**Kick-off: three-phase flange-mounted induction motor, 0.37 kW**

Our pump, fan and gearbox customers want a small motor that bolts straight to their machines and runs all day. We plan 30,000 a year.

**What it must do**
- Deliver 0.37 kW continuously in air of up to 40 °C, at a full-load speed between 1,200 and 1,500 rpm on 50 Hz.
- Run on 220 V or 380 V three-phase, changed over by the installer, and in either direction.
- Start with at least twice its rated torque.
- Carry 350 N radially at the middle of the shaft end and 200 N axially, either way.
- Resist dust and splashing to IP54, and need no relubrication.

**What it must fit**
- Flange to IEC 60072 FF130: rim 160 mm, spigot 110 j6 x 3.5 mm, four 10 mm holes on a 130 mm circle. Fitters put M8 x 20 screws in from the motor's side.
- Shaft end 14 j6 x 30 mm, with its shoulder level with the flange face, a 5 mm key (16 mm over the key) and an M5 end hole.
- Supply cable 6 to 11 mm thick, through an M20 entry.

**Limits**
- At most 280 mm from the shaft's tip to the rear, and 130 mm from the axis to the highest point.
- At most 7 kg, because one fitter holds it against a vertical flange while starting the screws.
- No opening near moving parts wider than 8 mm.
- The shaft end and key must arrive undamaged.

**Money and follow-up**
- Factory cost of at most 45 euros.
- A foot-mounted version will follow. The frame should be ready to take feet without a new tool.

Processes and suppliers are open. Please come back with a layout, the numbers behind it, and a plain list of what is met and what is not.

**Design reasoning**

**Speed, torque and heat**

On 50 Hz, two poles give a field at 3,000 rpm and six give 1,000. Only four poles, at 1,500, suit the speed band. I estimate 1,365 rpm at full load, so the torque is 370 W / 143 rad/s = 2.6 N m. The peak should be about 2.6 times that, and I size the torque path for 6.8 N m. For the shaft end I take 400 N radial and 250 N axial, which leaves a margin over the brief.

The motor should draw about 540 W, so 170 W must leave a closed casing.

**A fan, because the casing alone is too small**

Without a fan, a smooth casing as wide as the flange and as long as the brief allows, 160 across and 250 long, has 0.146 m² with its rear end. At 10 W/m²K it would run 170 / (10 x 0.146) = 116 K above the air, or 156 °C. That is already beyond the 155 °C of class F insulation, and the windings are hotter still. Fins would help, but a 4 mm aluminium shell of that size already weighs 1.6 kg.

I therefore put a fan on the shaft's rear end and a cowl round it, which turns the air along the fins. The fan's nine blades are straight and radial, so it blows the same way in both directions of rotation.

The air leaves between the cowl's front edge and the rear shield, 30 mm ahead of the fan. Over a plain shield this gap would be 9.7 mm wide, and a thin finger could reach the fan. A collar cast on the shield narrows it to 7.5 mm. This leaves the air about a fifth less room, which the heat test must include.

**A short, wide core**

Torque follows bore squared times length. I choose a 67 mm bore and a 64 mm stack. A slimmer 52 mm bore would need 106 mm of stack and make the motor 292 mm long, over the limit.

The core is 110 mm outside and sits in a housing with a 4 mm wall. In cast iron, that wall alone (about 156 cm³) would weigh 0.7 kg more than in aluminium, so the housing is aluminium. The core is shrunk in 0.079 to 0.136 mm tight, since heat must cross this joint. Aluminium grows more than steel, so an M4 set screw in a groove of the core backs up the grip when hot. At 60 K warmer the loosest fit keeps only 0.079 - 0.073 = 0.006 mm, so the hot grip has to be worked out.

**One casting alloy, also for the rotor cage**

The usual cage is nearly pure aluminium. I cast it in A380 like the housing, shields, box and lid, so one alloy serves every die casting. This choice is for the cost target. A380 conducts less than half as well, so the bars grow to 45 mm² and the end rings to 165 mm². I estimate the price at 25 rpm.

There are 22 bars against 24 stator slots, skewed by one stator slot, so that the teeth do not line up and lock at starting.

**Keeping a 0.3 mm air gap even**

A shield at each end carries a sealed 6202 bearing. The housing's stator seat and both shield seats are turned in one chucking, as are each shield's centring faces and bearing seat. The shields fit with 0.04 mm of nominal play on the diameter. I estimate the rotor at worst 0.1 mm off centre.

The drive-end bearing is held both ways by shoulders and circlips. The rear one slides: over the 131 mm between bearings, aluminium outgrows steel by 131 x 11e-6 x 60 K = 0.09 mm. A wave washer takes this up and preloads both bearings with 60 N.

**The shaft**

It is C45 steel. The critical section is beside the front bearing, at the 14.3 mm circlip groove: 400 N x 32 mm / 287 mm³ = 45 N/mm². The rotor core is shrunk on a 20 mm seat. Carrying 6.8 N m there takes only 1.7 N/mm² of pressure at a friction of 0.1; the 0.05 mm fit gives over 100.

**Eight holes in the flange**

The bolts that hold the front shield to the housing lie on a 128 mm circle, under the mounting face. Four holes between the mounting holes let them in, with their heads sunk below the face. Three end in nuts behind the housing's lugs. The top one is tapped into the pedestal of the terminal box.

Behind each mounting hole a 20 mm wide scallop runs along the barrel. It leaves 26.5 mm, enough for an M8 x 20 screw and its head (25.3 mm). The scallops cut the barrel wall, so the walls behind them step inward and run on as four tongues, which centre the shield in the housing.

**Two voltages in a low box**

Each phase is wound for 220 V. Three brass links straight across six studs make a delta for 220 V; two of them laid along one row make a star for 380 V. A slot holds 140 wires of 0.475 mm, and 1.2 A / 0.177 mm² gives 6.8 A/mm².

The cable gland stands 26.5 mm out. On top of the lid it would reach about 140 mm above the axis, so it goes in the side wall. The box stands metal on metal inside its gasket. This earths the frame and sets the gasket's squeeze at 20%.

**What 30,000 a year allows**

- Housing, shields and box are die-cast, then machined where they fit; the lid is used as cast. The housing's fins stand in four parallel groups, one for each slide of the die.
- Both cores are stamped from 0.5 mm electrical steel and interlocked. The cage is cast through the rotor core.
- The cowl is deep-drawn from 1 mm aluminium, with its holes pierced afterwards. In 0.8 mm steel it would weigh 0.14 kg more. Fan and shaft cap are injection-moulded in polypropylene and soft polyethylene.
- The terminal board is pressed from thermoset. Links and rating plate are stamped; gaskets, barriers and phase papers are die-cut.
- Bearings, lip seals, circlips, wave washer, key, gland and screws are bought.

**Order of assembly**

1. Line the slots, draw in the three phases with their wedges, papers and barriers, and varnish.
2. Shrink the stator into the warm housing and tighten the set screw.
3. Shrink the rotor on the shaft, grind it true and balance it.
4. Fit the front shield with its bearing, then the rear bearing, and slide this unit into the housing.
5. Add wave washer, rear shield, front seal, fan and cowl.
6. Fit the box, board, leads, links and gland; test; close the lid; add plate, key and cap.

**Check against the brief**

- **Power, speed and starting torque:** to be tested. Estimates are 0.37 kW at 1,365 rpm and 2.4 times rated torque at starting.
- **Continuous duty at 40 °C:** to be tested, with the collar in the air outlet.
- **Two voltages, both directions:** met, by the links and the straight fan blades.
- **Shaft load:** met for the shaft's strength: 45 N/mm² under 400 N, tripled for the groove's notch, is 135, against about 250 for C45 in rotating bending. Axially, the circlips carry over 2,000 N against 250. Bearing life is to be calculated and tested; the buyer must still name the hours.
- **IP54:** to be tested. The shield joints are bare turned faces, and the lid gasket has no metal stop, so its squeeze depends on the screws' tightening. The joints need sealant and the lid a stop.
- **No relubrication:** not shown yet. The bearings are greased for life, but the grease's hours at running heat must be worked out.
- **Flange:** met for rim (160 mm), holes (10 mm on 130 mm), M8 access and spigot. The spigot's band is +0.013/-0.009, since one rounded to -0.010 would miss j6 by a hair. Spigot, tongues and the tongues' seat need gauging of their own.
- **Shaft end:** sizes met, 14 j6 x 30 mm, 16 mm over the key, M5 hole. The shoulder is only a short cone up to 14.95 mm, so a coupling needs its own axial stop; whether that will do is still to be asked.
- **Cable:** met, with an M20 gland for 6 to 11 mm.
- **Length:** met, 250 mm, or 251.5 with the cap on.
- **Height:** met, 113.6 mm over the lid's screw heads.
- **Mass:** missed, 7.25 kg against 7. The castings must lose 0.3 kg before release, and the thinner housing's grip on the core has to be worked out.
- **Openings:** met. The grille's are 7 mm, and the air outlet round the cowl's front edge is 7.5 mm wide.
- **Transit:** a cap covers shaft and key; to be tested.
- **Cost:** not costed, which must be done before release. The single casting alloy and the cast-in lid holes serve it.
- **Feet:** to be tested. The housing has rails and four cored bosses underneath. The feet themselves are still to be designed.

These corrections are not yet in the model: it still has the too heavy castings, bare joints and a lid without a stop.

One weakness lies outside the brief: efficiency is only about 69%, partly because of the cage alloy. Class IE2, which the EU requires at this size, asks 72.7%, so sale there needs a purer cage and lower losses.

design.py (build123d, millimetres) builds the pieces and their assembly, and ends with product, the parts list, where each made piece names the folder of its shop programs. Its other words: bodies: what moves as one, the first standing still; joins: how the copies of a body hold; joints: a tree, each at 0 in the pose drawn; loose: taken away before the rest moves; flexible: thin and springy; order: each copy with the way it comes from, and how far; show: about six seconds of the product at work; stands: false if it is held, hung or bolted down; mounted: what a wall, door or bench holds; yearly: how many are made in a year; spec: the ratings, loads, sizes and flows of such a product; harnesses: wires and cables with their ends, holds and runs, cut to length; tolerances: datums, sizes and fits that matter, by piece. Part 1 of 2:

FILE: design.py
import math
from functools import cache

from build123d import *


# Pieces on the motor's axis are built along z with y up; z = 0 is the flange's seat, and z grows toward the fan.
DRAFT = 1.5  # die castings, outside
CORE_DRAFT = 3  # die castings, in pockets
STOCK = 0.5  # on faces that are machined
QUARTERS = (0, 90, 180, 270)
M4, M4_CLEAR, M4_DRILL, M4_CORED, TAP_RUNOUT = 4, 4.5, 3.3, 3, 1.2

# Flange: IEC 60072 FF130 (71 B5)
FLANGE_R, FLANGE_T = 80, 10
SPIGOT_R, SPIGOT_H, SPIGOT_LAND = 55, 3.5, 3
FLANGE_PCR, FLANGE_HOLE = 65, 10  # four mounting holes on the diagonals, four blind access holes between them
DISH_R, DISH_Z = 19, 5
BARREL_R, WALL = 60, 4
FLANGE_WEB, FLANGE_RIM, FLANGE_BOSS_R = 5.5, 2.8, 8.5  # the back is cored out between the holes
BOSS_R, BOSS_STEP = (6.2, 5.2), 24  # stepped bolt bosses along the barrel
MOUNT_SEAT, SCALLOP_R, SCALLOP_DRAFT = 6.5, 10, 1  # a scallop runs along the barrel behind each mounting hole, for an M8 screw or nut and a ring spanner
TONGUE_R, TONGUE_T, TONGUE_W = 53, 3, 18  # the walls behind the scallops run on as four tongues, which centre the shield in the housing's bore

# Shaft end: IEC 60072, 14 j6 x 30 with a DIN 6885 A key and an M5 end hole
END_D, END_L = 14, 30
KEY_B, KEY_L, KEYWAY_DEEP = 5, 25, 3
KEY_TIGHT = 0.02  # keyway P9
END_TAP, END_TAP_DEEP, END_HOLE_DEEP = 5, 12.5, 16

# Housing
FRONT, REAR = 33, 142  # the faces that the shields bear on
BODY_R = 59
REGISTER_R, REGISTER_L = 57, 3  # the rear shield fits over it
FRONT_ROOM_R, FRONT_LAND = 54, 4  # the bore round the front end turns, and the length of the tongues' seat
FIN_R, FIN_PITCH, FIN_TIP, FIN_DRAFT = 68, 9, 1.6, 3
FIN_AT = [(k + 0.5) * FIN_PITCH for k in (1, 2, 3, 4)]
FIN_RAMP = (10.5, 5)  # the fins reach full height this far from the front and from the rear
BOLT_PCR, BOLT_BORE = 64, 7.5
BOLT_SEAT, ACCESS_DEEP = FRONT - 10, 8  # the front bolts lie behind four of the flange's holes
LUG_R, LUG_W, LUG_RAMP, NUT_GAP = 68.5, 10.6, 3.5, 7.3
FRONT_LUG, REAR_LUG = (5.5, 11), (4, 8.5)  # end wall, length
PAD_R, PAD_W, PAD_L, PAD_AT, PAD_HOLE, PAD_HOLE_DEEP = 67.5, 11, 7, (55.5, 122.5), 1.7, 6
RAIL_Y, RAIL_T, RAIL_ENDS = 58.5, 3, (41, 130)  # rails and bosses for the feet of other versions
FOOT_BOSS_L, FOOT_BOSS_W, FOOT_BOSS_AT, TOP_BOSS_Y = 12, 8.5, (53, 120), 63
BOX_AT, PEDESTAL, PEDESTAL_TOP, PEDESTAL_WALL = 70.5, 65, 68, 4
BOX_SCREW_AT, BOX_TAP_DEEP = 27, 12
LEAD_WINDOW = (22, 12, 14, 54)  # long, wide, off the middle, along the axis; they cut through the stator's shoulder, so that no lead has to pass it
TOP_TAP_DEEP = 15  # the top front bolt is tapped into the pedestal

# Bearings 6202, lip seals DIN 3760 15 x 26 x 7, circlips DIN 472 35, DIN 471 15 and 14
JOURNAL_D, BEARING_D, BEARING_W, INNER_RING_D, ABUTMENT_D = 15, 35, 11, 21.4, 30
SEAL_D, SEAL_W, SEAL_LEAD, SEAL_STOP = 26, 7, (0.35, 1), 1  # the seats have a 20 degree lead-in and a shoulder
TRACK_D, TRACK_LEAD = 14.95, 1.5  # the lips run on tracks that the bearings pass freely, behind an 18 degree lead-in
FRONT_BEARING, REAR_BEARING = 17, 148
BORE_GROOVE_D, BORE_GROOVE_W, BORE_CLIP_T = 37, 1.6, 1.5
JOURNAL_GROOVE_D, FAN_GROOVE_D, SHAFT_GROOVE_W, SHAFT_CLIP_T = 14.3, 13.4, 1.1, 1
FRONT_SEAT_R, REAR_SEAT_R = (BEARING_D - 0.01) / 2, (BEARING_D + 0.02) / 2  # M7 for the located bearing, H7 for the one that slides
WAVE_OD, WAVE_ID, WAVE_T, WAVE_HIGH = 34.6, 29, 0.4, 1.7  # 3.8 high when free: it pushes with 60 N
HUB_R, FRONT_HUB_END, REAR_HUB = 21, 33, (146, 171)
POCKET_FLOOR = REAR_BEARING + BEARING_W + WAVE_HIGH
FRONT_SEAL, REAR_SEAL = DISH_Z + SEAL_LEAD[1], POCKET_FLOOR + SEAL_LEAD[1] + SEAL_W  # their outer faces
REAR_WALL, EAR_W, EAR_END, EAR_SEAT = 160, 15, 163, REAR + 2.5  # rear shield
EAR_RAMP, EAR_SLOT = (3, 5), 6  # the ears lead the cowl on, and bear it on a cheek each side of its screw
RIB_T = 2.4

# Stator, wound for four poles
CORE_R, BORE_R, AIR_GAP, CORE_AT, STACK = 55, 33.5, 0.3, 64, 64
CORE_TIGHT = 0.09  # on the diameter
CORE_GROOVE, SET_SCREW_L = (5, 1.2), 12  # a set screw in a stamped groove holds the core when the hot housing eases its grip
SET_SCREW_AT = BOX_AT + BOX_SCREW_AT
TURNS, WIRE, AMPS = 140, 0.475, 1.2  # conductors in a slot; current of a phase
SLOTS, TOOTH, SLOT_TOP, SLOT_MOUTH, TOOTH_TIP = 24, 4.4, 46.5, 2.4, 1
LINER_T, LINER_CUFF, WEDGE_T, WEDGE_LAP = 0.25, 2.5, 0.3, 2.5  # the wedge is a U whose legs lie inside the liner's
SLOT_HALF, SLOT_FROM = math.radians(180 / SLOTS), BORE_R + TOOTH_TIP
SLOT_CENTRE = (SLOT_TOP + TOOTH / 2) / (1 + math.sin(SLOT_HALF))
SLOT_R = SLOT_TOP - SLOT_CENTRE
WEDGE_CENTRE = (SLOT_FROM - TOOTH / 2 - LINER_T) / (1 - math.sin(SLOT_HALF))
WEDGE_R = WEDGE_CENTRE - SLOT_FROM
END_R, END_IN_R, NECK_R, BARRIER_T = 51.5, 35.3, 41.5, 0.25
HEAD_ANGLE, PAPER_ANGLE, TAB_W = 24, 65, 22  # where a pair of coil sides leaves the core; the papers between; the barriers' tabs over it
# End turns: from and to (off the core), inner and outer radius; the wire fills 60% of a tier. The laced bundles are drawn as solid rings
END_TIERS = {"U": (LINER_CUFF, 13, SLOT_TOP + BARRIER_T, END_R), "V": (13.25, 19.25, 43.25, END_R), "W": (19.5, 24.5, END_IN_R, SLOT_TOP)}
PAPER_FROM = {"U": 0, "V": END_TIERS["V"][0]}

# Rotor: 22 closed slots, skewed by one stator slot
# Bars of 45 mm2 and rings of 165 mm2 give full speed in the die-casting alloy; a cage of 99.7% aluminium would be slimmer
ROTOR_R, BARS, SKEW = BORE_R - AIR_GAP, 22, 360 / SLOTS
BAR_OUT, BAR_IN = (30.4, 2.35), (19, 0.75)  # centre and radius of a bar's round ends
RING_IN, RING_OUT, RING_H = 14, 32.8, 9
BLADES, BLADE_AT, BLADE_L, BLADE_H, PEG_D, PEG_H = 8, 27.5, 7, 6.5, 4, 5  # balancing pegs stand between the blades
GATE_LAND = (9, 3.5)
SEAT_D, ROTOR_TIGHT, COLLAR_D, SHOULDER_D = 20, 0.05, 23, 19
JOURNAL_TIGHT = 0.01  # k5
SEAT_END = CORE_AT + STACK + 2

# Fan
FAN_AT, FAN_HUB_L, FAN_HUB_R, FAN_R, FAN_T, FAN_BLADES, FAN_H = 174, 20, 9, 57, 2, 9, 32
FAN_SEAT_D, FAN_FLAT, FAN_TIGHT, FAN_LAND = 14, 5.5, 0.08, 6
SHAFT_TAIL = FAN_AT + FAN_HUB_L + 4

# Cowl
COWL_T, COWL_R, COWL_SMALL_R, COWL_END_R = 1, 70, 67.5, 53
COWL_FROM, COWL_STEP, COWL_CONE, COWL_END = 143.5, (175, 180), 204, 220
COWL_SCREW_AT, COWL_TAP_R = 153, 52.8
GRILLE_HOLE, GRILLE_PITCH, GRILLE_R = 7, 9, 50
EAR_R = COWL_R - COWL_T - 0.15
OUTLET_R = COWL_R - COWL_T - 7.5  # a collar on the rear shield keeps fingers out of the air outlet

# Terminal box: built upright about its middle, with heights from the motor's axis
GASKET_T, GASKET_GAP = 1, 0.8  # free and squeezed
BOX, BOX_TOP, BOX_RIM_T, BOX_WALL = 88, 103, 7, 3
BOX_NARROW, BOX_SIDE, BOX_KNEE = 82, 60, 74  # the body under the rim
BOX_BOTTOM = PEDESTAL_TOP + GASKET_GAP
BOX_FLOOR = BOX_BOTTOM + BOX_WALL
SOLE = 58  # inside the gasket the box stands on the housing, bare metal on metal: this earths the frame and sets the squeeze
SPOT_D, SCREW_SEAT = 10, BOX_FLOOR - 0.3  # bare spot faces under the box screws and the earth lug
LID_SCREW_AT, LID_RIM_T, CROWN_H, CROWN, CROWN_SIDE, CROWN_DRAFT, LID_WALL = 38.5, 5, 4.3, 86, 51, 33, 2.4
LID_AT = BOX_TOP + GASKET_GAP
GLAND_Z, GLAND_D, GLAND_PITCH, GLAND_SEAT_D = 87, 20, 1.5, 28.5  # EN 60423 M20 x 1.5
GLAND_SEAT = BOX / 2 - 0.8
GLAND_WALL, GLAND_PAD = 6.2, 26  # a pad inside gives the gland four full threads
GLAND_S, GLAND_H, GLAND_HEX, GLAND_SEAL, GLAND_MOUTH, GLAND_THREAD = 24, 26.5, 6.5, 16, 11.6, 8
GLAND_NUT_S = 23
FLOOR_WINDOW = (38, 11, 22)  # long, wide, off the middle
POST_TOP, POST_D, POST_TAP_DEEP = 80, 8, 7.5
EARTH_TOP, EARTH_D, EARTH_TAP_DEEP, EARTH_AT = 84, 9.2, 9.5, (30, -13)

# Terminal board with six M4 studs
STUD_PITCH, BOARD_L, BOARD_W, BOARD_H, BOARD_EAR_T, BOARD_SCREW_AT, STUD_POCKET = 16, 46, 30, 8, 4, 28, 4.5
TERMINALS = {name: ((k % 3 - 1) * STUD_PITCH, (k // 3 - 0.5) * STUD_PITCH) for k, name in enumerate(("U1", "V1", "W1", "W2", "U2", "V2"))}
LINK_W, LINK_R, LINK_T, LINK_HOLE, LUG_T = 8, 3.5, 1, 4.3, 0.8
NUT_H, NUT_S, WASHER_T, LOCK_T = 3.2, 7, 0.8, 1.2

# Rating plate on the far side
PLATE_L, PLATE_W, PLATE_T, PLATE_HOLE = 76, 28, 0.8, 2.4

# Shaft cap
CAP_WALL, CAP_TIGHT, CAP_RIDGE_W, CAP_RIDGE_TOP, CAP_FLARE_R, CAP_MOUTH = 1.5, 0.2, 9, 12, 14.5, 2.5

LOW = (Align.CENTER, Align.CENTER, Align.MIN)
FLIP = Rot(180, 0, 0)


def slope(length, angle):
    return length * math.tan(math.radians(angle))


def radial(angle, r, z, inward=False):
    """A plane square to the radius at that angle, with its x along the motor."""
    way = Vector(1, 0, 0).rotate(Axis.Z, angle)
    return Plane(way * r + Vector(0, 0, z), x_dir=(0, 0, 1), z_dir=-way if inward else way)


def pad(long, wide, high, r=0.8, lean=DRAFT):
    """A drafted block with its top, of the given size, on z = 0."""
    with BuildPart() as block:
        with BuildSketch():
            RectangleRounded(long, wide, r)
        extrude(amount=-high)
        draft(block.faces().filter_by(Plane.XY, reverse=True), Plane.XY, lean)
    return block.part


def pocket(long, wide, deep, r=1.5, lean=CORE_DRAFT):
    """A drafted pocket with its mouth, of the given size, on z = 0; it goes in along +z."""
    less = slope(deep, lean)
    return Pos(0, 0, deep) * pad(long - 2 * less, wide - 2 * less, deep, r - less, lean)


def pin(d, deep, lean=CORE_DRAFT):
    """A tapered core pin or boss along +z."""
    return Solid.make_cone(d / 2, d / 2 - slope(deep, lean), deep)


def tapped(deep):
    """A blind M4 hole down from z = 0, with its tap drill."""
    return turned((0, 0), (M4 / 2, 0), (M4 / 2, -deep), (M4_DRILL / 2, -deep), (M4_DRILL / 2, -deep - TAP_RUNOUT), (0, -deep - TAP_RUNOUT - 1))


def turned(*points, rounds=()):
    """A body of revolution about z from (r, z) corners; rounds are (radius, numbers of corners)."""
    with BuildPart() as body:
        with BuildSketch(Plane.XZ) as section:
            Polygon(*points, align=None)
            for radius, corners in rounds:
                fillet([section.vertices().sort_by_distance((*points[k], 0))[0] for k in corners], radius)
        revolve(axis=Axis.Z)
    return body.part


def octagon(long, wide, side_x, side_y):
    """Corners of a rectangle that is clipped down to straight sides of side_x and side_y."""
    half = [(long / 2, -side_y / 2), (long / 2, side_y / 2), (side_x / 2, wide / 2), (-side_x / 2, wide / 2)]
    return half + [(-x, -y) for x, y in half]


def square(half):
    return [(x, y) for x in (-half, half) for y in (-half, half)]


# ---------------------------------------------------------------- housing

TOP = radial(90, PEDESTAL_TOP, BOX_AT)
HOUSING_ENDS = (FRONT - STOCK, REAR + REGISTER_L + STOCK)
HOUSING_BORE = [(CORE_R + 0.5, REAR + REGISTER_L), (CORE_R, REAR + REGISTER_L - 1.5), (CORE_R, CORE_AT), (FRONT_ROOM_R, CORE_AT),
                (FRONT_ROOM_R, FRONT + FRONT_LAND + 1), (TONGUE_R + 0.01, FRONT + FRONT_LAND), (TONGUE_R + 0.01, FRONT + 0.1)]
PEDESTAL_HOLES = [*square(BOX_SCREW_AT), (SET_SCREW_AT - BOX_AT, 0)]


def housing_core():
    """The cast bore: a long drafted core from the fan end meets a short one."""
    a, b = HOUSING_ENDS
    mouth, meet = CORE_R - 0.35, FRONT + FRONT_LAND
    return turned((0, a), (TONGUE_R - 0.3, a), (TONGUE_R - 0.6, meet), (mouth - slope(b - meet, 0.95), meet), (mouth, b), (0, b))


def top_pin():
    return Pos(0, BOLT_PCR, FRONT - 1) * pin(M4_CORED, 8)


def lug(wall, long):
    """A bolt lug with its end wall at x = 0 and two cheeks that keep the nut from turning."""
    high = LUG_R - BODY_R
    with BuildPart() as part:
        with Locations((long - STOCK, 0, 0)):
            add(pad(2 * long, LUG_W, high + 2))
        with BuildSketch(Plane.XZ):
            Polygon((-1, 1), (-1, -high - 2), (long + LUG_RAMP, -high - 2), (long, 0), (long, 1), align=None)
        extrude(amount=LUG_W, both=True, mode=Mode.INTERSECT)
        with BuildSketch(Plane.YZ.offset(wall)):
            Polygon((NUT_GAP / 2 - 0.1, 0.3 - high), (NUT_GAP / 2 + 0.15, 0), (-NUT_GAP / 2 - 0.15, 0), (0.1 - NUT_GAP / 2, 0.3 - high), align=None)
        extrude(amount=long, mode=Mode.SUBTRACT)
    return part.part


@cache
def housing_casting():
    a, b = HOUSING_ENDS
    neck, fin_h = REGISTER_R + STOCK, 15
    with BuildPart() as casting:
        with BuildSketch(Plane.XY.offset(a)) as section:  # four groups of parallel fins, one for each slide
            Circle(BODY_R)
            with PolarLocations(0, 4):
                with Locations(*[(side * at, math.sqrt(FIN_R**2 - at**2) - fin_h / 2) for at in FIN_AT for side in (-1, 1)]):
                    Trapezoid(FIN_TIP + 2 * slope(fin_h, FIN_DRAFT), fin_h, 90 - FIN_DRAFT)
            fillet([v for v in section.vertices() if math.hypot(v.X, v.Y) < BODY_R + 1], 0.8)
            fillet([v for v in section.vertices() if math.hypot(v.X, v.Y) > FIN_R - 1], 0.6)
        extrude(amount=b - a)
        rim = BODY_R - 0.2
        add(turned((0, a), (rim, a), (rim, FRONT + 0.5), (FIN_R + 1, FRONT + FIN_RAMP[0] + 1), (FIN_R + 1, REAR - FIN_RAMP[1] - 1),
                   (rim, REAR - 0.5), (rim, REAR + 0.4), (neck, REAR + 0.7), (neck, b), (0, b)), mode=Mode.INTERSECT)  # ramps the fins down to the ends
        with Locations(TOP.offset(STOCK)):  # pedestal of the terminal box
            add(pad(PEDESTAL, PEDESTAL, 21, r=2))
        with BuildPart(mode=Mode.SUBTRACT):  # its well, down to the body
            with BuildSketch(TOP.offset(STOCK)) as well:
                Rectangle(PEDESTAL - 2 * PEDESTAL_WALL, PEDESTAL - 2 * PEDESTAL_WALL)
                with Locations(*square(BOX_SCREW_AT + 4.5)):
                    RectangleRounded(16, 16, 3, mode=Mode.SUBTRACT)
                with Locations((-PEDESTAL / 2, 0)):  # boss of the top front bolt
                    RectangleRounded(28, 8, 2, mode=Mode.SUBTRACT)
                with Locations((PEDESTAL / 2, 0)):  # boss of the stator's set screw
                    RectangleRounded(19, 8, 2, mode=Mode.SUBTRACT)
            extrude(amount=-20, taper=2)
            Cylinder(BODY_R - 0.5, b, align=LOW, mode=Mode.SUBTRACT)
        long, wide, off, at = LEAD_WINDOW
        with Locations(radial(90, BODY_R, at, inward=True)):
            with Locations((0, -off), (0, off)):
                add(pocket(long, wide, 11, r=3, lean=2), mode=Mode.SUBTRACT)
        for angle in QUARTERS:
            with Locations(radial(angle, LUG_R, REAR)):
                add(lug(*REAR_LUG), rotation=(0, 0, 180))
            with Locations(radial(angle, LUG_R, FRONT)):
                if angle != 90:
                    add(lug(*FRONT_LUG))
        with Locations(radial(90, PEDESTAL_TOP + STOCK, a + 4)):
            add(pad(8, LUG_W, 11))
        split(bisect_by=Plane.XY.offset(a))
        middle, span, high = sum(PAD_AT) / 2, PAD_AT[1] - PAD_AT[0], PAD_R - BODY_R
        for angle in (0, 180):  # rating plate pads, joined by two short fins
            with Locations(radial(angle, PAD_R, middle)):
                add(pad(span + PAD_L, PAD_W, high + 2, lean=2))
            with Locations(radial(angle, PAD_R, middle, inward=True)):
                add(pocket(span - PAD_L, PAD_W - 2 * FIN_TIP, high - 0.3), mode=Mode.SUBTRACT)
        edge = FIN_AT[-1]
        with BuildPart():  # foot rails with ramped ends
            with Locations(radial(270, RAIL_Y, (FRONT + REAR) / 2)):
                with Locations((0, -edge), (0, edge)):
                    add(pad(REAR - FRONT, RAIL_T, RAIL_Y - edge - 0.5, lean=2))
            with BuildSketch(Plane.ZY):
                Polygon((RAIL_ENDS[0], -RAIL_Y - 0.5), (RAIL_ENDS[1], -RAIL_Y - 0.5), (REAR - 2, -edge - 4), (REAR - 2, 0), (FRONT + 1, 0), (FRONT + 1, -edge - 8), align=None)
            extrude(amount=FIN_R, both=True, mode=Mode.INTERSECT)
        for angle, top, places in ((270, RAIL_Y, FOOT_BOSS_AT), (90, TOP_BOSS_Y, FOOT_BOSS_AT[1:])):  # cored bosses
            spots = [(z, side * (edge - 0.5)) for z in places for side in (-1, 1)]
            with Locations(radial(angle, top, 0)):
                with Locations(*spots):
                    add(pad(FOOT_BOSS_L, FOOT_BOSS_W, top - edge - 0.3, r=1.5))
            with Locations(radial(angle, top, 0, inward=True)):
                with Locations(*spots):
                    add(pin(5, top - edge - 3, 2.5), mode=Mode.SUBTRACT)
        with Locations(radial(90, PEDESTAL_TOP + STOCK, BOX_AT, inward=True)):
            with Locations(*PEDESTAL_HOLES):
                add(pin(M4_CORED, 9, 2), mode=Mode.SUBTRACT)
        add([housing_core(), top_pin()], mode=Mode.SUBTRACT)
    return casting.part


def make_housing():
    with BuildPart() as housing:
        add(housing_casting())
        end, r = REAR + REGISTER_L, REGISTER_R - 0.01
        add(turned((0, end), (r - 0.4, end), (r, end - 0.4), (r, REAR), (FIN_R + 2, REAR), (FIN_R + 2, end + 1), (0, end + 1)), mode=Mode.SUBTRACT)  # rear register
        add(turned((0, FRONT - 1), (FIN_R + 2, FRONT - 1), (FIN_R + 2, FRONT), (TONGUE_R + 0.5, FRONT), (TONGUE_R - 1, FRONT + 1.5), (0, FRONT + 1.5)), mode=Mode.SUBTRACT)  # front face
        add(turned((0, end), *HOUSING_BORE, (0, HOUSING_BORE[-1][1])), mode=Mode.SUBTRACT)  # seats of the stator and of the flange shield
        with BuildSketch(TOP):  # gasket face
            Rectangle(PEDESTAL + 14, PEDESTAL + 4)
        extrude(amount=2 * STOCK, mode=Mode.SUBTRACT)
        with Locations(TOP):
            with Locations(*square(BOX_SCREW_AT)):
                add(tapped(BOX_TAP_DEEP), mode=Mode.SUBTRACT)
        for angle in QUARTERS:
            with Locations(Rot(0, 0, angle) * Pos(BOLT_PCR, 0, REAR)):
                Hole(M4_CLEAR / 2, REAR_LUG[0])
            with Locations(Rot(0, 0, angle) * Pos(BOLT_PCR, 0, FRONT) * FLIP):
                if angle == 90:
                    add(tapped(TOP_TAP_DEEP), mode=Mode.SUBTRACT)
                else:
                    Hole(M4_CLEAR / 2, FRONT_LUG[0])
        with Locations(*[radial(angle, PAD_R, z) for angle in (0, 180) for z in PAD_AT]):
            Hole(PAD_HOLE / 2, PAD_HOLE_DEEP)
        with Locations(radial(90, PEDESTAL_TOP, SET_SCREW_AT)):
            Hole(M4 / 2, PEDESTAL_TOP - BORE_R)
    return housing.part


# ---------------------------------------------------------------- end shields

def ribs(count, r0, r1, z, high, start):
    """Radial ribs that stand on the plane z, along +z, or along -z if high is negative."""
    with BuildPart() as part:
        with PolarLocations((r0 + r1) / 2, count, start):
            with Locations(Location((0, 0, z + high), (180 * (high < 0), 0, 0))):
                add(pad(r1 - r0, RIB_T - 0.4, abs(high), lean=2))
    return part.part


@cache
def flange_casting():
    face, nose, end, inner = -STOCK, -SPIGOT_H - STOCK, FRONT + STOCK, BARREL_R - WALL
    lip, seal, seat = SPIGOT_R - SPIGOT_LAND, SEAL_D / 2 - STOCK, BEARING_D / 2 - STOCK
    stop, tongue = FRONT_SEAL + SEAL_W - STOCK, TONGUE_R + STOCK
    with BuildPart() as casting:
        with BuildSketch(Plane.XZ) as section:
            with BuildLine():
                Polyline((DISH_R, DISH_Z), (seal + 0.2, DISH_Z), (seal - 0.25, stop), (seal - SEAL_STOP - 0.2, stop), (seal - SEAL_STOP + 0.2, FRONT_BEARING + STOCK),
                         (seat - 0.4, FRONT_BEARING + STOCK), (seat + 0.2, FRONT_HUB_END),
                         (HUB_R - 0.3, FRONT_HUB_END), (HUB_R + 0.2, DISH_Z + WALL), (40, DISH_Z + 2), (inner - 2.5, 4), (inner - 1, 5.5), (inner, end),
                         (BARREL_R - 0.5, end), (BARREL_R + 0.2, FLANGE_T), (FLANGE_R + STOCK - 0.2, FLANGE_T), (FLANGE_R + STOCK, face),
                         (SPIGOT_R + STOCK + 0.1, face), (SPIGOT_R + STOCK, nose), (lip, nose), (lip - 1, -1))
                ThreePointArc((lip - 1, -1), (36, DISH_Z - 1.7), (DISH_R, DISH_Z))
            make_face()
            corners = [(HUB_R + 0.2, DISH_Z + WALL), (inner - 2.5, 4), (inner - 1, 5.5), (lip - 1, -1), (seat - 0.4, FRONT_BEARING + STOCK), (SPIGOT_R + STOCK + 0.1, face)]
            fillet([section.vertices().sort_by_distance((*corner, 0))[0] for corner in corners], 1.2)
        revolve(axis=Axis.Z)
        with BuildPart(mode=Mode.SUBTRACT):  # pockets in the flange's back
            add(turned((BARREL_R + 0.2, FLANGE_T), (BARREL_R + 0.5, FLANGE_WEB), (FLANGE_R - FLANGE_RIM - 0.3, FLANGE_WEB), (FLANGE_R - FLANGE_RIM, FLANGE_T), rounds=[(1, (1, 2))]))
            for start, top, r in ((0, FLANGE_T + 1, FLANGE_BOSS_R + 0.5), (45, MOUNT_SEAT, SCALLOP_R + 0.5)):  # bosses of the access holes, seats of the mounting screws
                with Locations((0, 0, FLANGE_WEB - 1)), PolarLocations(FLANGE_PCR, 4, start):
                    add(pin(2 * r, top - FLANGE_WEB + 1), mode=Mode.SUBTRACT)
        for z, top, r, taper in ((FLANGE_T - 1, BOSS_STEP, BOSS_R[0], DRAFT), (BOSS_STEP - 1, end, BOSS_R[1], 1)):  # stepped bolt bosses
            with BuildSketch(Plane.XY.offset(z)):
                with PolarLocations(BOLT_PCR, 4):
                    Circle(r)
                    Rectangle(BOLT_PCR - inner - 1.5, 2 * r, align=(Align.MAX, Align.CENTER))
            extrude(amount=top - z, taper=taper)
        with BuildPart():  # walls behind the scallops, with their tongues
            with Locations((0, 0, end + REGISTER_L)), PolarLocations(tongue, 4, 45):
                add(pad(2 * TONGUE_T, TONGUE_W, FRONT, r=1.5, lean=2))
            add(turned((0, 0), (inner + 1, 0), (inner + 1, end), (tongue, end), (tongue - 0.2, end + REGISTER_L), (0, end + REGISTER_L)), mode=Mode.INTERSECT)
        with Locations((0, 0, MOUNT_SEAT)), PolarLocations(FLANGE_PCR, 4, 45):
            add(pin(2 * SCALLOP_R, end - MOUNT_SEAT, -SCALLOP_DRAFT), mode=Mode.SUBTRACT)
        with BuildPart():
            add(ribs(8, HUB_R - 1, inner, 2, 20, 22.5))
            add(turned((0, DISH_Z + 2), (40, DISH_Z + 0.5), (inner - 2, 2.5), (inner + 1, 2.5), (inner + 1, FRONT), (0, FRONT)), mode=Mode.INTERSECT)
        with Locations((0, 0, face)):
            for start, deep in ((0, ACCESS_DEEP), (45, MOUNT_SEAT - 1)):
                with PolarLocations(FLANGE_PCR, 4, start):
                    add(pin(FLANGE_HOLE - STOCK, deep), mode=Mode.SUBTRACT)
            with PolarLocations(BOLT_PCR, 4):
                add(pin(BOLT_BORE - 0.6, BOLT_SEAT, lean=2), mode=Mode.SUBTRACT)
        with Locations(Location((0, 0, end), (180, 0, 0))), PolarLocations(BOLT_PCR, 4):
            add(pin(M4_CLEAR - STOCK, end - BOLT_SEAT - 1.5), mode=Mode.SUBTRACT)
    return casting.part


FRONT_BORE = [(BEARING_D / 2 + 0.5, FRONT_HUB_END), (FRONT_SEAT_R, FRONT_HUB_END - 1), (FRONT_SEAT_R, FRONT_BEARING), (ABUTMENT_D / 2, FRONT_BEARING),
              (ABUTMENT_D / 2, FRONT_BEARING - 1), (SEAL_D / 2 - SEAL_STOP, FRONT_BEARING - 1), (SEAL_D / 2 - SEAL_STOP, FRONT_SEAL + SEAL_W - 1)]
FRONT_SEAL_BORE = [(SEAL_D / 2 + SEAL_LEAD[0], DISH_Z), (SEAL_D / 2, FRONT_SEAL), (SEAL_D / 2, FRONT_SEAL + SEAL_W), (SEAL_D / 2 - 2, FRONT_SEAL + SEAL_W)]
REAR_BORE = [(BEARING_D / 2 + 0.5, REAR_HUB[0]), (REAR_SEAT_R, REAR_HUB[0] + 1), (REAR_SEAT_R, POCKET_FLOOR), (SEAL_D / 2 + SEAL_LEAD[0], POCKET_FLOOR),
             (SEAL_D / 2, REAR_SEAL - SEAL_W), (SEAL_D / 2, REAR_SEAL), (SEAL_D / 2 - 2 * SEAL_STOP, REAR_SEAL), (SEAL_D / 2 - 2 * SEAL_STOP, REAR_HUB[1] + 1)]


def make_flange_shield():
    groove, end, r = FRONT_BEARING + BEARING_W, FRONT + REGISTER_L, TONGUE_R - 0.01
    with BuildPart() as shield:
        add(flange_casting())
        add(turned((SPIGOT_R - 6, -SPIGOT_H), (SPIGOT_R - 0.5, -SPIGOT_H), (SPIGOT_R, 0.5 - SPIGOT_H), (SPIGOT_R, 0), (FLANGE_R - 0.5, 0), (FLANGE_R, 0.5), (FLANGE_R, FLANGE_T + 1),
                   (FLANGE_R + 1, FLANGE_T + 1), (FLANGE_R + 1, -5), (SPIGOT_R - 6, -5)), mode=Mode.SUBTRACT)
        add(turned((0, end), (r - 0.5, end), (r, end - 0.5), (r, FRONT), (FLANGE_R, FRONT), (FLANGE_R, end + 1), (0, end + 1)), mode=Mode.SUBTRACT)  # tongues and joint face
        add(turned((0, FRONT_HUB_END), *FRONT_BORE, (0, FRONT_BORE[-1][1])), mode=Mode.SUBTRACT)
        add(turned((0, DISH_Z), *FRONT_SEAL_BORE, (0, FRONT_SEAL + SEAL_W)), mode=Mode.SUBTRACT)
        with Locations((0, 0, groove)):
            Cylinder(BORE_GROOVE_D / 2, BORE_GROOVE_W, align=LOW, mode=Mode.SUBTRACT)
        with PolarLocations(FLANGE_PCR, 4, 45):
            Hole(FLANGE_HOLE / 2, MOUNT_SEAT)
        with PolarLocations(FLANGE_PCR, 4):
            Hole(FLANGE_HOLE / 2, ACCESS_DEEP)
        with PolarLocations(BOLT_PCR, 4):  # the shield bolts go in through four of the flange's holes
            Hole(BOLT_BORE / 2, BOLT_SEAT)
            Hole(M4_CLEAR / 2, FRONT)
    return shield.part


@cache
def rear_casting():
    face, inner, back = REAR - STOCK, REGISTER_R - 1.5, REAR_WALL + 3
    seal, seat, (mouth, end) = SEAL_D / 2 - STOCK, BEARING_D / 2 - STOCK, REAR_HUB
    lip, (fall, run), deep = seal - 2 * SEAL_STOP, EAR_RAMP, EAR_END - EAR_SEAT - STOCK
    with BuildPart() as casting:
        add(turned((lip - 0.1, end), (lip + 0.1, REAR_SEAL - STOCK), (seal - 0.3, REAR_SEAL - STOCK), (seal + 0.2, POCKET_FLOOR - STOCK), (seat - 0.4, POCKET_FLOOR - STOCK),
                   (seat + 0.2, mouth), (HUB_R - 0.5, mouth), (HUB_R, REAR_WALL), (inner - 0.8, REAR_WALL), (inner, face), (BODY_R + 0.4, face), (BODY_R - 0.2, back),
                   (HUB_R - 2, back), (HUB_R - 2.3, end), rounds=[(1.5, (7, 8, 12)), (3, (11,)), (1, (4,))]))
        add(turned((BODY_R - 1, face), (OUTLET_R + 0.1, face), (OUTLET_R, REAR + 3), (BODY_R - 1, REAR + 4 + OUTLET_R - BODY_R)))  # collar under the cowl's front edge
        add(ribs(8, HUB_R - 1, inner, REAR_WALL + 1, -5.5, 22.5))
        with BuildPart():  # ears for the bolts and the cowl
            with BuildSketch(Plane.XY.offset(face)):
                with PolarLocations((EAR_R + STOCK + inner + 0.8) / 2 + 0.2, 4):
                    RectangleRounded(EAR_R + STOCK - inner - 0.4, EAR_W + 0.8, 1.5)
            extrude(amount=EAR_END - face, taper=DRAFT)
            add(turned((0, face), (EAR_R + fall, face), (EAR_R + fall, EAR_END - 2 * run), (EAR_R - fall, EAR_END), (0, EAR_END)), mode=Mode.INTERSECT)
        with Locations(Location((0, 0, COWL_SCREW_AT - 3.2), (180, 0, 0))), PolarLocations(COWL_TAP_R + 0.4, 4):  # metal for the cowl screws' threads
            add(pad(8, 7, REAR_WALL + 4 - COWL_SCREW_AT, r=2, lean=CORE_DRAFT))
        with Locations(Location((0, 0, EAR_END), (180, 0, 0))):
            with PolarLocations(BOLT_PCR, 4):
                add(pin(BOLT_BORE - 0.4, deep, lean=2.3), mode=Mode.SUBTRACT)
            with PolarLocations(EAR_R, 4):
                add(pocket(10, EAR_SLOT, deep, lean=2.3), mode=Mode.SUBTRACT)
    return casting.part


def make_rear_shield():
    floor = REAR + REGISTER_L + 0.3
    with BuildPart() as shield:
        add(rear_casting())
        add(turned((HUB_R + 5, floor), (REGISTER_R + 0.01, floor), (REGISTER_R + 0.01, REAR), (FLANGE_R, REAR), (FLANGE_R, REAR - 1), (HUB_R + 5, REAR - 1)), mode=Mode.SUBTRACT)
        add(turned((0, REAR_HUB[0]), *REAR_BORE, (0, REAR_HUB[1] + 1)), mode=Mode.SUBTRACT)
        Cylinder(EAR_R, REAR_HUB[1], align=LOW, mode=Mode.INTERSECT)  # the cowl's seat
        with Locations((0, 0, EAR_END)), PolarLocations(BOLT_PCR, 4):
            Hole(BOLT_BORE / 2, EAR_END - EAR_SEAT)
            Hole(M4_CLEAR / 2, EAR_END - REAR)
        with Locations(*[radial(angle, BOLT_PCR, COWL_SCREW_AT) for angle in QUARTERS]):  # the cowl screws pass behind the bolt heads
            add(tapped(BOLT_PCR - COWL_TAP_R), mode=Mode.SUBTRACT)
    return shield.part


# ---------------------------------------------------------------- stator

def slot(inset=0, wedged=False):
    """A round-bottomed slot along +x between parallel-sided teeth: square at the tooth tips, or round within the wedge."""
    r, near_r = SLOT_R - inset, WEDGE_R + LINER_T - inset
    far = (SLOT_CENTRE - r * math.sin(SLOT_HALF), r * math.cos(SLOT_HALF))
    x = WEDGE_CENTRE - near_r * math.sin(SLOT_HALF) if wedged else SLOT_FROM
    half = far[1] - (far[0] - x) * math.tan(SLOT_HALF)
    with BuildSketch() as outline:
        with BuildLine():
            Line(far, (x, half))
            if wedged:
                ThreePointArc((x, half), (WEDGE_CENTRE - near_r, 0), (x, -half))
            else:
                Line((x, half), (x, -half))
            Line((x, -half), (far[0], -far[1]))
            ThreePointArc((far[0], -far[1]), (SLOT_CENTRE + r, 0), far)
        make_face()
    return outline.sketch


def wedge_section():
    with BuildSketch() as section:
        add(slot(LINER_T, wedged=True))
        add(slot(LINER_T + WEDGE_T, wedged=True), mode=Mode.SUBTRACT)
        split(bisect_by=Plane.YZ.offset(WEDGE_CENTRE + WEDGE_LAP), keep=Keep.BOTTOM)
    return section.sketch


def slot_angle(k):
    return (k + 0.5) * 360 / SLOTS


def phase_slots(phase):
    """Two slots under each of the four poles."""
    return [k for k in range(SLOTS) if "UWV"[k // 2 % 3] == phase]


def head_angle(phase):
    """Midway between the phase's first two slots."""
    return slot_angle(phase_slots(phase)[0] + 0.5)


def stator_stack(stock=0):
    with BuildPart() as core:
        with BuildSketch():
            Circle(CORE_R + CORE_TIGHT / 2 + stock)
            Circle(BORE_R, mode=Mode.SUBTRACT)
            with PolarLocations(0, SLOTS, slot_angle(0)):
                add(slot(), mode=Mode.SUBTRACT)
            with PolarLocations(BORE_R, SLOTS, slot_angle(0)):
                Rectangle(3 * TOOTH_TIP, SLOT_MOUTH, mode=Mode.SUBTRACT)
            with Locations((0, CORE_R)):  # behind a tooth
                RectangleRounded(CORE_GROOVE[0], 2 * CORE_GROOVE[1], 0.4, mode=Mode.SUBTRACT)
        extrude(amount=STACK)
    return core.part


def make_stator_core():
    return stator_stack()


def make_slot_liner():
    with BuildPart() as liner:
        with BuildSketch(Plane.XY.offset(-LINER_CUFF)):
            add(slot())
            add(slot(LINER_T), mode=Mode.SUBTRACT)
        extrude(amount=STACK + 2 * LINER_CUFF)
    return liner.part


def make_slot_wedge():
    with BuildPart() as wedge:
        with BuildSketch(Plane.XY.offset(-LINER_CUFF)):
            add(wedge_section())
        extrude(amount=STACK + 2 * LINER_CUFF)
    return wedge.part


def sector(angle, *points):
    """Part of a body of revolution from (r, z) corners, half of the angle to each side of +x."""
    with BuildPart() as body:
        with BuildSketch(Plane.XZ.rotated((0, 0, -angle / 2))):
            Polygon(*points, align=None)
        revolve(axis=Axis.Z, revolution_arc=angle)
    return body.part


def make_phase(phase):
    """One phase of a three-tier concentric winding: eight coil sides and their end turns."""
    near, far, inner, outer = END_TIERS[phase]
    top = near + 1 if phase == "W" else far - 1
    neck = [(SLOT_TOP - 0.1, LINER_CUFF), (SLOT_TOP - 0.1, 4), (NECK_R, 11)]  # the later phases are pressed inward, to pass under the earlier ones
    head = {"U": [(inner + 1, near), (inner + 1, top)], "V": [*neck, (NECK_R, near), (inner + 1, near), (inner + 1, top)], "W": [*neck, (NECK_R, top)]}[phase]
    with BuildPart() as ends:
        add(turned((inner, -near), (inner, -far), (outer, -far), (outer, -near), rounds=[(1, (2, 3))]))
        with PolarLocations(0, 4, head_angle(phase)):
            add(sector(HEAD_ANGLE, *[(r, -off) for r, off in [(END_IN_R, LINER_CUFF), *head, (END_IN_R, top)]]))
    with BuildPart() as winding:
        with BuildSketch(Plane.XY.offset(-LINER_CUFF)):
            with Locations(*[Rot(0, 0, slot_angle(k)) for k in phase_slots(phase)]):
                add(slot(LINER_T, wedged=True) - wedge_section())
        extrude(amount=STACK + 2 * LINER_CUFF)
        add(ends.part)
        mirror(ends.part, about=Plane.XY.offset(STACK / 2))
    return winding.part


def make_phase_u():
    return make_phase("U")


def make_phase_v():
    return make_phase("V")


def make_phase_w():
    return make_phase("W")


def make_phase_barrier():
    """It lies on a tier's end face, and its four tabs cover that phase's coil heads."""
    with BuildPart() as barrier:
        with BuildSketch():
            Circle(END_R)
            Circle(NECK_R + 0.1, mode=Mode.SUBTRACT)
            with PolarLocations(BORE_R + 0.5, 4):
                Rectangle(10, TAB_W, align=(Align.MIN, Align.CENTER))
        extrude(amount=BARRIER_T)
    return barrier.part


def phase_paper(tier):
    """It lines a tier's bore from one coil head to the next, where the later phases cross under it."""
    _, far, r, _ = END_TIERS[tier]
    half = (far - PAPER_FROM[tier]) / 2
    return sector(PAPER_ANGLE, (r - BARRIER_T, -half), (r, -half), (r, half), (r - BARRIER_T, half))


def make_outer_paper():
    return phase_paper("U")


def make_inner_paper():
    return phase_paper("V")


# ---------------------------------------------------------------- rotor

@cache
def rotor_bars():
    (r0, a), (r1, b) = BAR_IN, BAR_OUT
    with BuildSketch() as outline:
        with BuildLine():
            ThreePointArc((r1, -b), (r1 + b, 0), (r1, b))
            Line((r1, b), (r0, a))
            ThreePointArc((r0, a), (r0 - a, 0), (r0, -a))
            Line((r0, -a), (r1, -b))
        make_face()
    bar = Solid.extrude_linear_with_rotation(outline.face(), (0, 0, 0), (0, 0, STACK), SKEW)
    return [Rot(0, 0, k * 360 / BARS) * bar for k in range(BARS)]


def rotor_stack(stock=0):
    with BuildPart() as core:
        Cylinder(ROTOR_R + stock, STACK, align=LOW)
        Hole(SEAT_D / 2 - stock)
        add(rotor_bars(), mode=Mode.SUBTRACT)
    return core.part


def make_rotor_core():
    return rotor_stack()


def cage_ends():
    """The two shorting rings with their blades."""
    lean = slope(RING_H, CORE_DRAFT)
    with BuildPart() as ends:
        add(turned((RING_IN, 0), (RING_IN + lean, -RING_H), (RING_OUT - lean, -RING_H), (RING_OUT, 0), rounds=[(1, (1, 2))]))
        with Locations(Location((0, 0, -RING_H - BLADE_H), (180, 0, 0))), PolarLocations(BLADE_AT, BLADES):
            add(pad(BLADE_L, 2, BLADE_H + 0.5, lean=2))
        with Locations(Location((0, 0, -RING_H), (180, 0, 0))), PolarLocations(BLADE_AT, BLADES, 180 / BLADES):
            add(pin(PEG_D, PEG_H))
        with PolarLocations(RING_OUT - 1.5, 2):  # land where the gate is sheared off, and its counterweight
            Box(3, *GATE_LAND, align=(Align.CENTER, Align.CENTER, Align.MAX))
        mirror(about=Plane.XY.offset(STACK / 2))
    return ends.part


def make_rotor_cage():
    with BuildPart() as cage:
        add(cage_ends())
        add(rotor_bars())
    return cage.part


def shaft_outline():
    """(r, z) from the drive end to the fan end, without the circlip grooves."""
    end, journal, neck = END_D / 2, (JOURNAL_D + JOURNAL_TIGHT) / 2, SHOULDER_D / 2
    seat, collar, fan = (SEAT_D + ROTOR_TIGHT) / 2, COLLAR_D / 2, FAN_SEAT_D / 2
    front, back, rear, track = FRONT_BEARING + BEARING_W, SEAT_END, REAR_BEARING + BEARING_W, TRACK_D / 2
    return [(end - 0.5, -END_L), (end, 0.5 - END_L), (end, 0), (track, TRACK_LEAD), (track, FRONT_BEARING - 0.5), (journal, FRONT_BEARING), (journal, front),
            (neck, front), (neck, CORE_AT - 8), (collar, CORE_AT - 6), (collar, CORE_AT), (seat, CORE_AT), (seat, back), (neck, back + 2), (neck, REAR_BEARING),
            (journal, REAR_BEARING), (journal, rear), (track, rear + 0.5), (track, FAN_AT - TRACK_LEAD), (fan, FAN_AT), (fan, SHAFT_TAIL - 0.5), (fan - 0.5, SHAFT_TAIL)]


def make_shaft():
    with BuildPart() as shaft:
        add(turned((0, -END_L), *shaft_outline(), (0, SHAFT_TAIL)))
        for z, d in ((FRONT_BEARING - SHAFT_GROOVE_W, JOURNAL_GROOVE_D), (FAN_AT + FAN_HUB_L, FAN_GROOVE_D)):  # circlip grooves
            with BuildSketch(Plane.XY.offset(z)):
                Circle(JOURNAL_D)
                Circle(d / 2, mode=Mode.SUBTRACT)
            extrude(amount=SHAFT_GROOVE_W, mode=Mode.SUBTRACT)
        with BuildSketch(radial(90, END_D / 2, -END_L / 2)):  # keyway
            SlotCenterToCenter(KEY_L - KEY_B, KEY_B - KEY_TIGHT)
        extrude(amount=-KEYWAY_DEEP, mode=Mode.SUBTRACT)
        with Locations((0, FAN_FLAT, FAN_AT)):  # flat that drives the fan
            Box(FAN_SEAT_D, FAN_SEAT_D, SHAFT_TAIL, align=(Align.CENTER, Align.MIN, Align.MIN), mode=Mode.SUBTRACT)
        with Locations((0, 0, -END_L)):
            Hole(END_TAP / 2, END_TAP_DEEP)
            Hole(2.1, END_HOLE_DEEP)
    return shaft.part


# ---------------------------------------------------------------- fan, cowl, cap

def make_fan():
    with BuildPart() as fan:
        with Locations((0, 0, FAN_H)), PolarLocations((FAN_HUB_R - 1 + FAN_R - 1) / 2, FAN_BLADES):  # straight blades blow both ways round
            add(pad(FAN_R - FAN_HUB_R - 0.6, 1.2, FAN_H - 1, r=0.4, lean=0.7))
        add(turned((0, 0), (FAN_R, 0), (FAN_R, FAN_H - 5), (FAN_R - 5, FAN_H), (34, FAN_H), (FAN_HUB_R + 4, FAN_HUB_L - 4), (0, FAN_HUB_L - 4)), mode=Mode.INTERSECT)
        add(turned((0, 0), (FAN_R, 0), (FAN_R - 0.05, FAN_T), (FAN_HUB_R + 0.3, FAN_T), (FAN_HUB_R, FAN_HUB_L), (0, FAN_HUB_L), rounds=[(1, (3,))]))
        with BuildPart(mode=Mode.SUBTRACT):  # D bore, drafted from both ends to a straight land that grips
            lead_in = (FAN_HUB_L - FAN_LAND) / 2
            with BuildSketch(Plane.XY.offset(lead_in)) as bore:
                Circle((FAN_SEAT_D - FAN_TIGHT) / 2)
                split(bisect_by=Plane.XZ.offset(FAN_TIGHT / 2 - FAN_FLAT))
            extrude(amount=FAN_LAND / 2)
            extrude(bore.sketch, amount=-lead_in, taper=-0.55)
            mirror(about=Plane.XY.offset(FAN_HUB_L / 2))
    return fan.part


def cowl_form(inset, start=COWL_FROM):
    """The solid within the cowl's outer face, or within a face that lies inset from it."""
    step = slope(inset, math.degrees(math.atan2(COWL_R - COWL_SMALL_R, COWL_STEP[1] - COWL_STEP[0])) / 2)
    cone = math.degrees(math.atan2(COWL_SMALL_R - COWL_END_R, COWL_END - COWL_CONE))
    return turned((0, start), (COWL_R - inset, start), (COWL_R - inset, COWL_STEP[0] - step), (COWL_SMALL_R - inset, COWL_STEP[1] - step),
                  (COWL_SMALL_R - inset, COWL_CONE - slope(inset, cone / 2)), (COWL_END_R - slope(inset, 45 - cone / 2), COWL_END - inset), (0, COWL_END - inset),
                  rounds=[(6 - inset, (2, 4, 5)), (5 + inset, (3,))])


GRILLE = [(x, y) for x in range(-5 * GRILLE_PITCH, 6 * GRILLE_PITCH, GRILLE_PITCH) for y in range(-5 * GRILLE_PITCH, 6 * GRILLE_PITCH, GRILLE_PITCH)
          if math.hypot(abs(x) + GRILLE_HOLE / 2, abs(y) + GRILLE_HOLE / 2) < GRILLE_R]


def make_fan_cowl():
    with BuildPart() as cowl:
        add(cowl_form(0))
        add(cowl_form(COWL_T), mode=Mode.SUBTRACT)
        with BuildSketch(Plane.XY.offset(COWL_END)):
            with Locations(*GRILLE):
                RectangleRounded(GRILLE_HOLE, GRILLE_HOLE, 1)
        extrude(amount=-COWL_T, mode=Mode.SUBTRACT)
        with Locations(*[radial(angle, COWL_R, COWL_SCREW_AT) for angle in QUARTERS]):
            Hole(M4_CLEAR / 2, 2)
    return cowl.part


def cap_form(inset):
    """The cap's outside, or its room, with the ridge over the key."""
    r, tip = (END_D - CAP_TIGHT) / 2 + CAP_WALL - inset, -END_L - CAP_WALL + inset
    wide = r + slope(END_L - 3, 0.6)
    with BuildPart() as form:
        add(turned((0, tip), (r, tip), (wide, -3 + 0.4 * inset), (CAP_FLARE_R - 2 * inset, CAP_MOUTH - 1.2 + 0.8 * inset), *[(CAP_FLARE_R, CAP_MOUTH)] * (not inset), (0, CAP_MOUTH),
                   rounds=[(2 + inset, (2,)), (1.5 - 0.8 * inset, (1,))]))
        with Locations(Location((0, CAP_RIDGE_TOP / 2, tip), (180, 0, 0))):
            add(pad(CAP_RIDGE_W - 2 * inset, CAP_RIDGE_TOP - 2 * inset, CAP_MOUTH - tip, r=2.3 - inset, lean=0.6))
    return form.part


def make_shaft_cap():
    with BuildPart() as cap:
        add(cap_form(0))
        add(cap_form(CAP_WALL), mode=Mode.SUBTRACT)
    return cap.part


# ---------------------------------------------------------------- terminal box

BOX_ROOM = octagon(BOX_NARROW - 2 * BOX_WALL, BOX - 2 * BOX_WALL - 2, BOX_SIDE - 3, BOX_SIDE - 2)
GLAND_PLANE = Plane((0, -GLAND_SEAT, GLAND_Z), x_dir=(1, 0, 0), z_dir=(0, -1, 0))
POSTS = [(-BOARD_SCREW_AT, 0), (BOARD_SCREW_AT, 0)]


def hopper(z, grow):
    """The box's sloping underside, as a funnel that stands on the plane z."""
    with BuildPart() as funnel:
        for level, share in ((z, 0), (z + 2 * (BOX_KNEE - BOX_BOTTOM), 2)):
            with BuildSketch(Plane.XY.offset(level)):
                Rectangle(PEDESTAL + grow + share * (BOX_NARROW - PEDESTAL), PEDESTAL + grow + share * (BOX - PEDESTAL))
        loft(ruled=True)
        extrude(funnel.faces().sort_by(Axis.Z)[-1], amount=BOX_TOP - z)
    return funnel.part


def port_core():
    """The slide that cores the gland's port, but for a skin."""
    return GLAND_PLANE.offset(30).location * FLIP * pin(GLAND_D + 1, 30 + GLAND_WALL - 1.2)

@cache
def box_casting():
    top, bottom = Plane.XY.offset(BOX_TOP), PEDESTAL_TOP - STOCK
    with BuildPart() as casting:
        with BuildSketch(top) as body:
            Polygon(*octagon(BOX_NARROW, BOX, BOX_SIDE, BOX_SIDE), align=None)
            fillet(body.vertices(), 2)
        extrude(amount=BOX_BOTTOM - BOX_TOP, taper=1)
        add(hopper(BOX_BOTTOM, 0), mode=Mode.INTERSECT)
        with Locations(Location((0, 0, bottom), (180, 0, 0))):
            add(pad(SOLE, SOLE, BOX_BOTTOM - bottom, r=2, lean=CORE_DRAFT))
        with BuildSketch(top):  # rim with four ears
            RectangleRounded(BOX, BOX, 1.5)
        extrude(amount=-BOX_RIM_T, taper=1)
        with BuildPart(mode=Mode.SUBTRACT):
            with BuildSketch(top) as room:
                Polygon(*BOX_ROOM, align=None)
                fillet(room.vertices(), 3)
            extrude(amount=BOX_FLOOR - BOX_TOP, taper=1.7)
            add(hopper(BOX_FLOOR, -1), mode=Mode.INTERSECT)
            with Locations((0, -GLAND_SEAT, GLAND_Z + GLAND_PAD / 2)):
                add(pad(GLAND_PAD, 2 * GLAND_WALL, BOX_TOP - BOX_FLOOR, r=2), mode=Mode.SUBTRACT)
        for places, d, high in ((POSTS, POST_D, POST_TOP), ([EARTH_AT], EARTH_D, EARTH_TOP + STOCK)):
            with Locations(*[(x, y, BOX_FLOOR - 0.5) for x, y in places]):
                add(pin(d + 2 * slope(high - BOX_FLOOR + 0.5, CORE_DRAFT), high - BOX_FLOOR + 0.5))
            with Locations(*[Location((x, y, high), (180, 0, 0)) for x, y in places]):
                add(pin(M4_CORED, 7), mode=Mode.SUBTRACT)
        long, wide, off = FLOOR_WINDOW
        with Locations((0, -off, bottom), (0, off, bottom)):
            add(pocket(long, wide, BOX_FLOOR - bottom, r=3), mode=Mode.SUBTRACT)
        with Locations(*[(x, y, bottom) for x, y in square(BOX_SCREW_AT)]):
            add(pin(M4_CLEAR + 0.4, BOX_FLOOR - bottom), mode=Mode.SUBTRACT)
        add(port_core(), mode=Mode.SUBTRACT)
    return casting.part


def make_terminal_box():
    with BuildPart() as box:
        add(box_casting())
        split(bisect_by=Plane.XY.offset(PEDESTAL_TOP))  # the sole is faced
        with Locations(*[(x, y, SCREW_SEAT) for x, y in square(BOX_SCREW_AT)], (*EARTH_AT, EARTH_TOP)):
            Cylinder(SPOT_D / 2, 2, align=LOW, mode=Mode.SUBTRACT)
        with Locations((*EARTH_AT, EARTH_TOP)):
            add(tapped(EARTH_TAP_DEEP), mode=Mode.SUBTRACT)
        with Locations(GLAND_PLANE):
            Cylinder(GLAND_SEAT_D / 2, 2, align=LOW, mode=Mode.SUBTRACT)
            Hole(GLAND_D / 2, GLAND_THREAD)
        with Locations(*[(x, y, BOX_TOP) for x, y in square(LID_SCREW_AT)]):
            Hole(M4 / 2, BOX_RIM_T)
        with Locations(*[(x, y, POST_TOP) for x, y in POSTS]):
            add(tapped(POST_TAP_DEEP), mode=Mode.SUBTRACT)
    return box.part


def lid_room():
    with BuildPart() as room:
        with BuildSketch() as mouth:
            Polygon(*octagon(BOX_NARROW - 2 * BOX_WALL + 1, BOX - 2 * BOX_WALL - 2, CROWN_SIDE - 2, CROWN_SIDE - 3), align=None)
            fillet(mouth.vertices(), 10)
        extrude(amount=LID_RIM_T + CROWN_H - LID_WALL, taper=10)
        fillet(room.faces().sort_by(Axis.Z)[-1].edges(), 1.5)
    return room.part


def make_lid():
    with BuildPart() as lid:
        with BuildSketch():
            RectangleRounded(BOX, BOX, 1.5)
        extrude(amount=LID_RIM_T, taper=DRAFT)
        chamfer(lid.faces().sort_by(Axis.Z)[-1].edges(), 0.4)
        with BuildSketch(Plane.XY.offset(LID_RIM_T)) as crown:
            Polygon(*octagon(CROWN, CROWN, CROWN_SIDE, CROWN_SIDE), align=None)
            fillet(crown.vertices(), 12)
        extrude(amount=CROWN_H, taper=CROWN_DRAFT)
        add(lid_room(), mode=Mode.SUBTRACT)
        with Locations(*square(LID_SCREW_AT)):
            add(pin(M4_CLEAR + 0.5, LID_RIM_T), mode=Mode.SUBTRACT)
    return lid.part


def make_lid_gasket():
    with BuildPart() as sheet:
        with BuildSketch():
            RectangleRounded(BOX, BOX, 1.5)
            Polygon(*BOX_ROOM, align=None, mode=Mode.SUBTRACT)
            with Locations(*square(LID_SCREW_AT)):
                Circle(M4_CLEAR / 2, mode=Mode.SUBTRACT)
        extrude(amount=GASKET_T)
    return sheet.part


BASE_OPENING = (SOLE + 0.5, SOLE + 0.5, 2)


def make_base_gasket():
    with BuildPart() as sheet:
        with BuildSketch():
            RectangleRounded(PEDESTAL, PEDESTAL, 1.5)
            RectangleRounded(*BASE_OPENING, mode=Mode.SUBTRACT)
        extrude(amount=GASKET_T)
    return sheet.part


def make_terminal_board():
    with BuildPart() as board:
        with BuildSketch():
            RectangleRounded(BOARD_L, BOARD_W, 3)
        extrude(amount=BOARD_H, taper=1)
        with BuildSketch():  # ears
            SlotCenterToCenter(2 * BOARD_SCREW_AT, 10)
        extrude(amount=BOARD_EAR_T, taper=1)
        with Locations(*[(side * STUD_PITCH / 2, 0, BOARD_H + 3) for side in (-1, 1)]):  # creepage ribs, lower than the links
            add(pad(1.8, BOARD_W - 2, 3.5, lean=2))
        with Locations((0, 0, BOARD_H + 3)):
            add(pad(BOARD_L - 2, 1.8, 3.5, lean=2))
        with BuildSketch():  # pockets that keep the studs from turning
            with Locations(*TERMINALS.values()):
                RegularPolygon(NUT_S / 2 + 0.2, 6, major_radius=False)
        extrude(amount=STUD_POCKET, taper=1, mode=Mode.SUBTRACT)
        with Locations(*TERMINALS.values(), *POSTS):
            add(pin(M4_CLEAR + 0.1, BOARD_H, 1), mode=Mode.SUBTRACT)
    return board.part
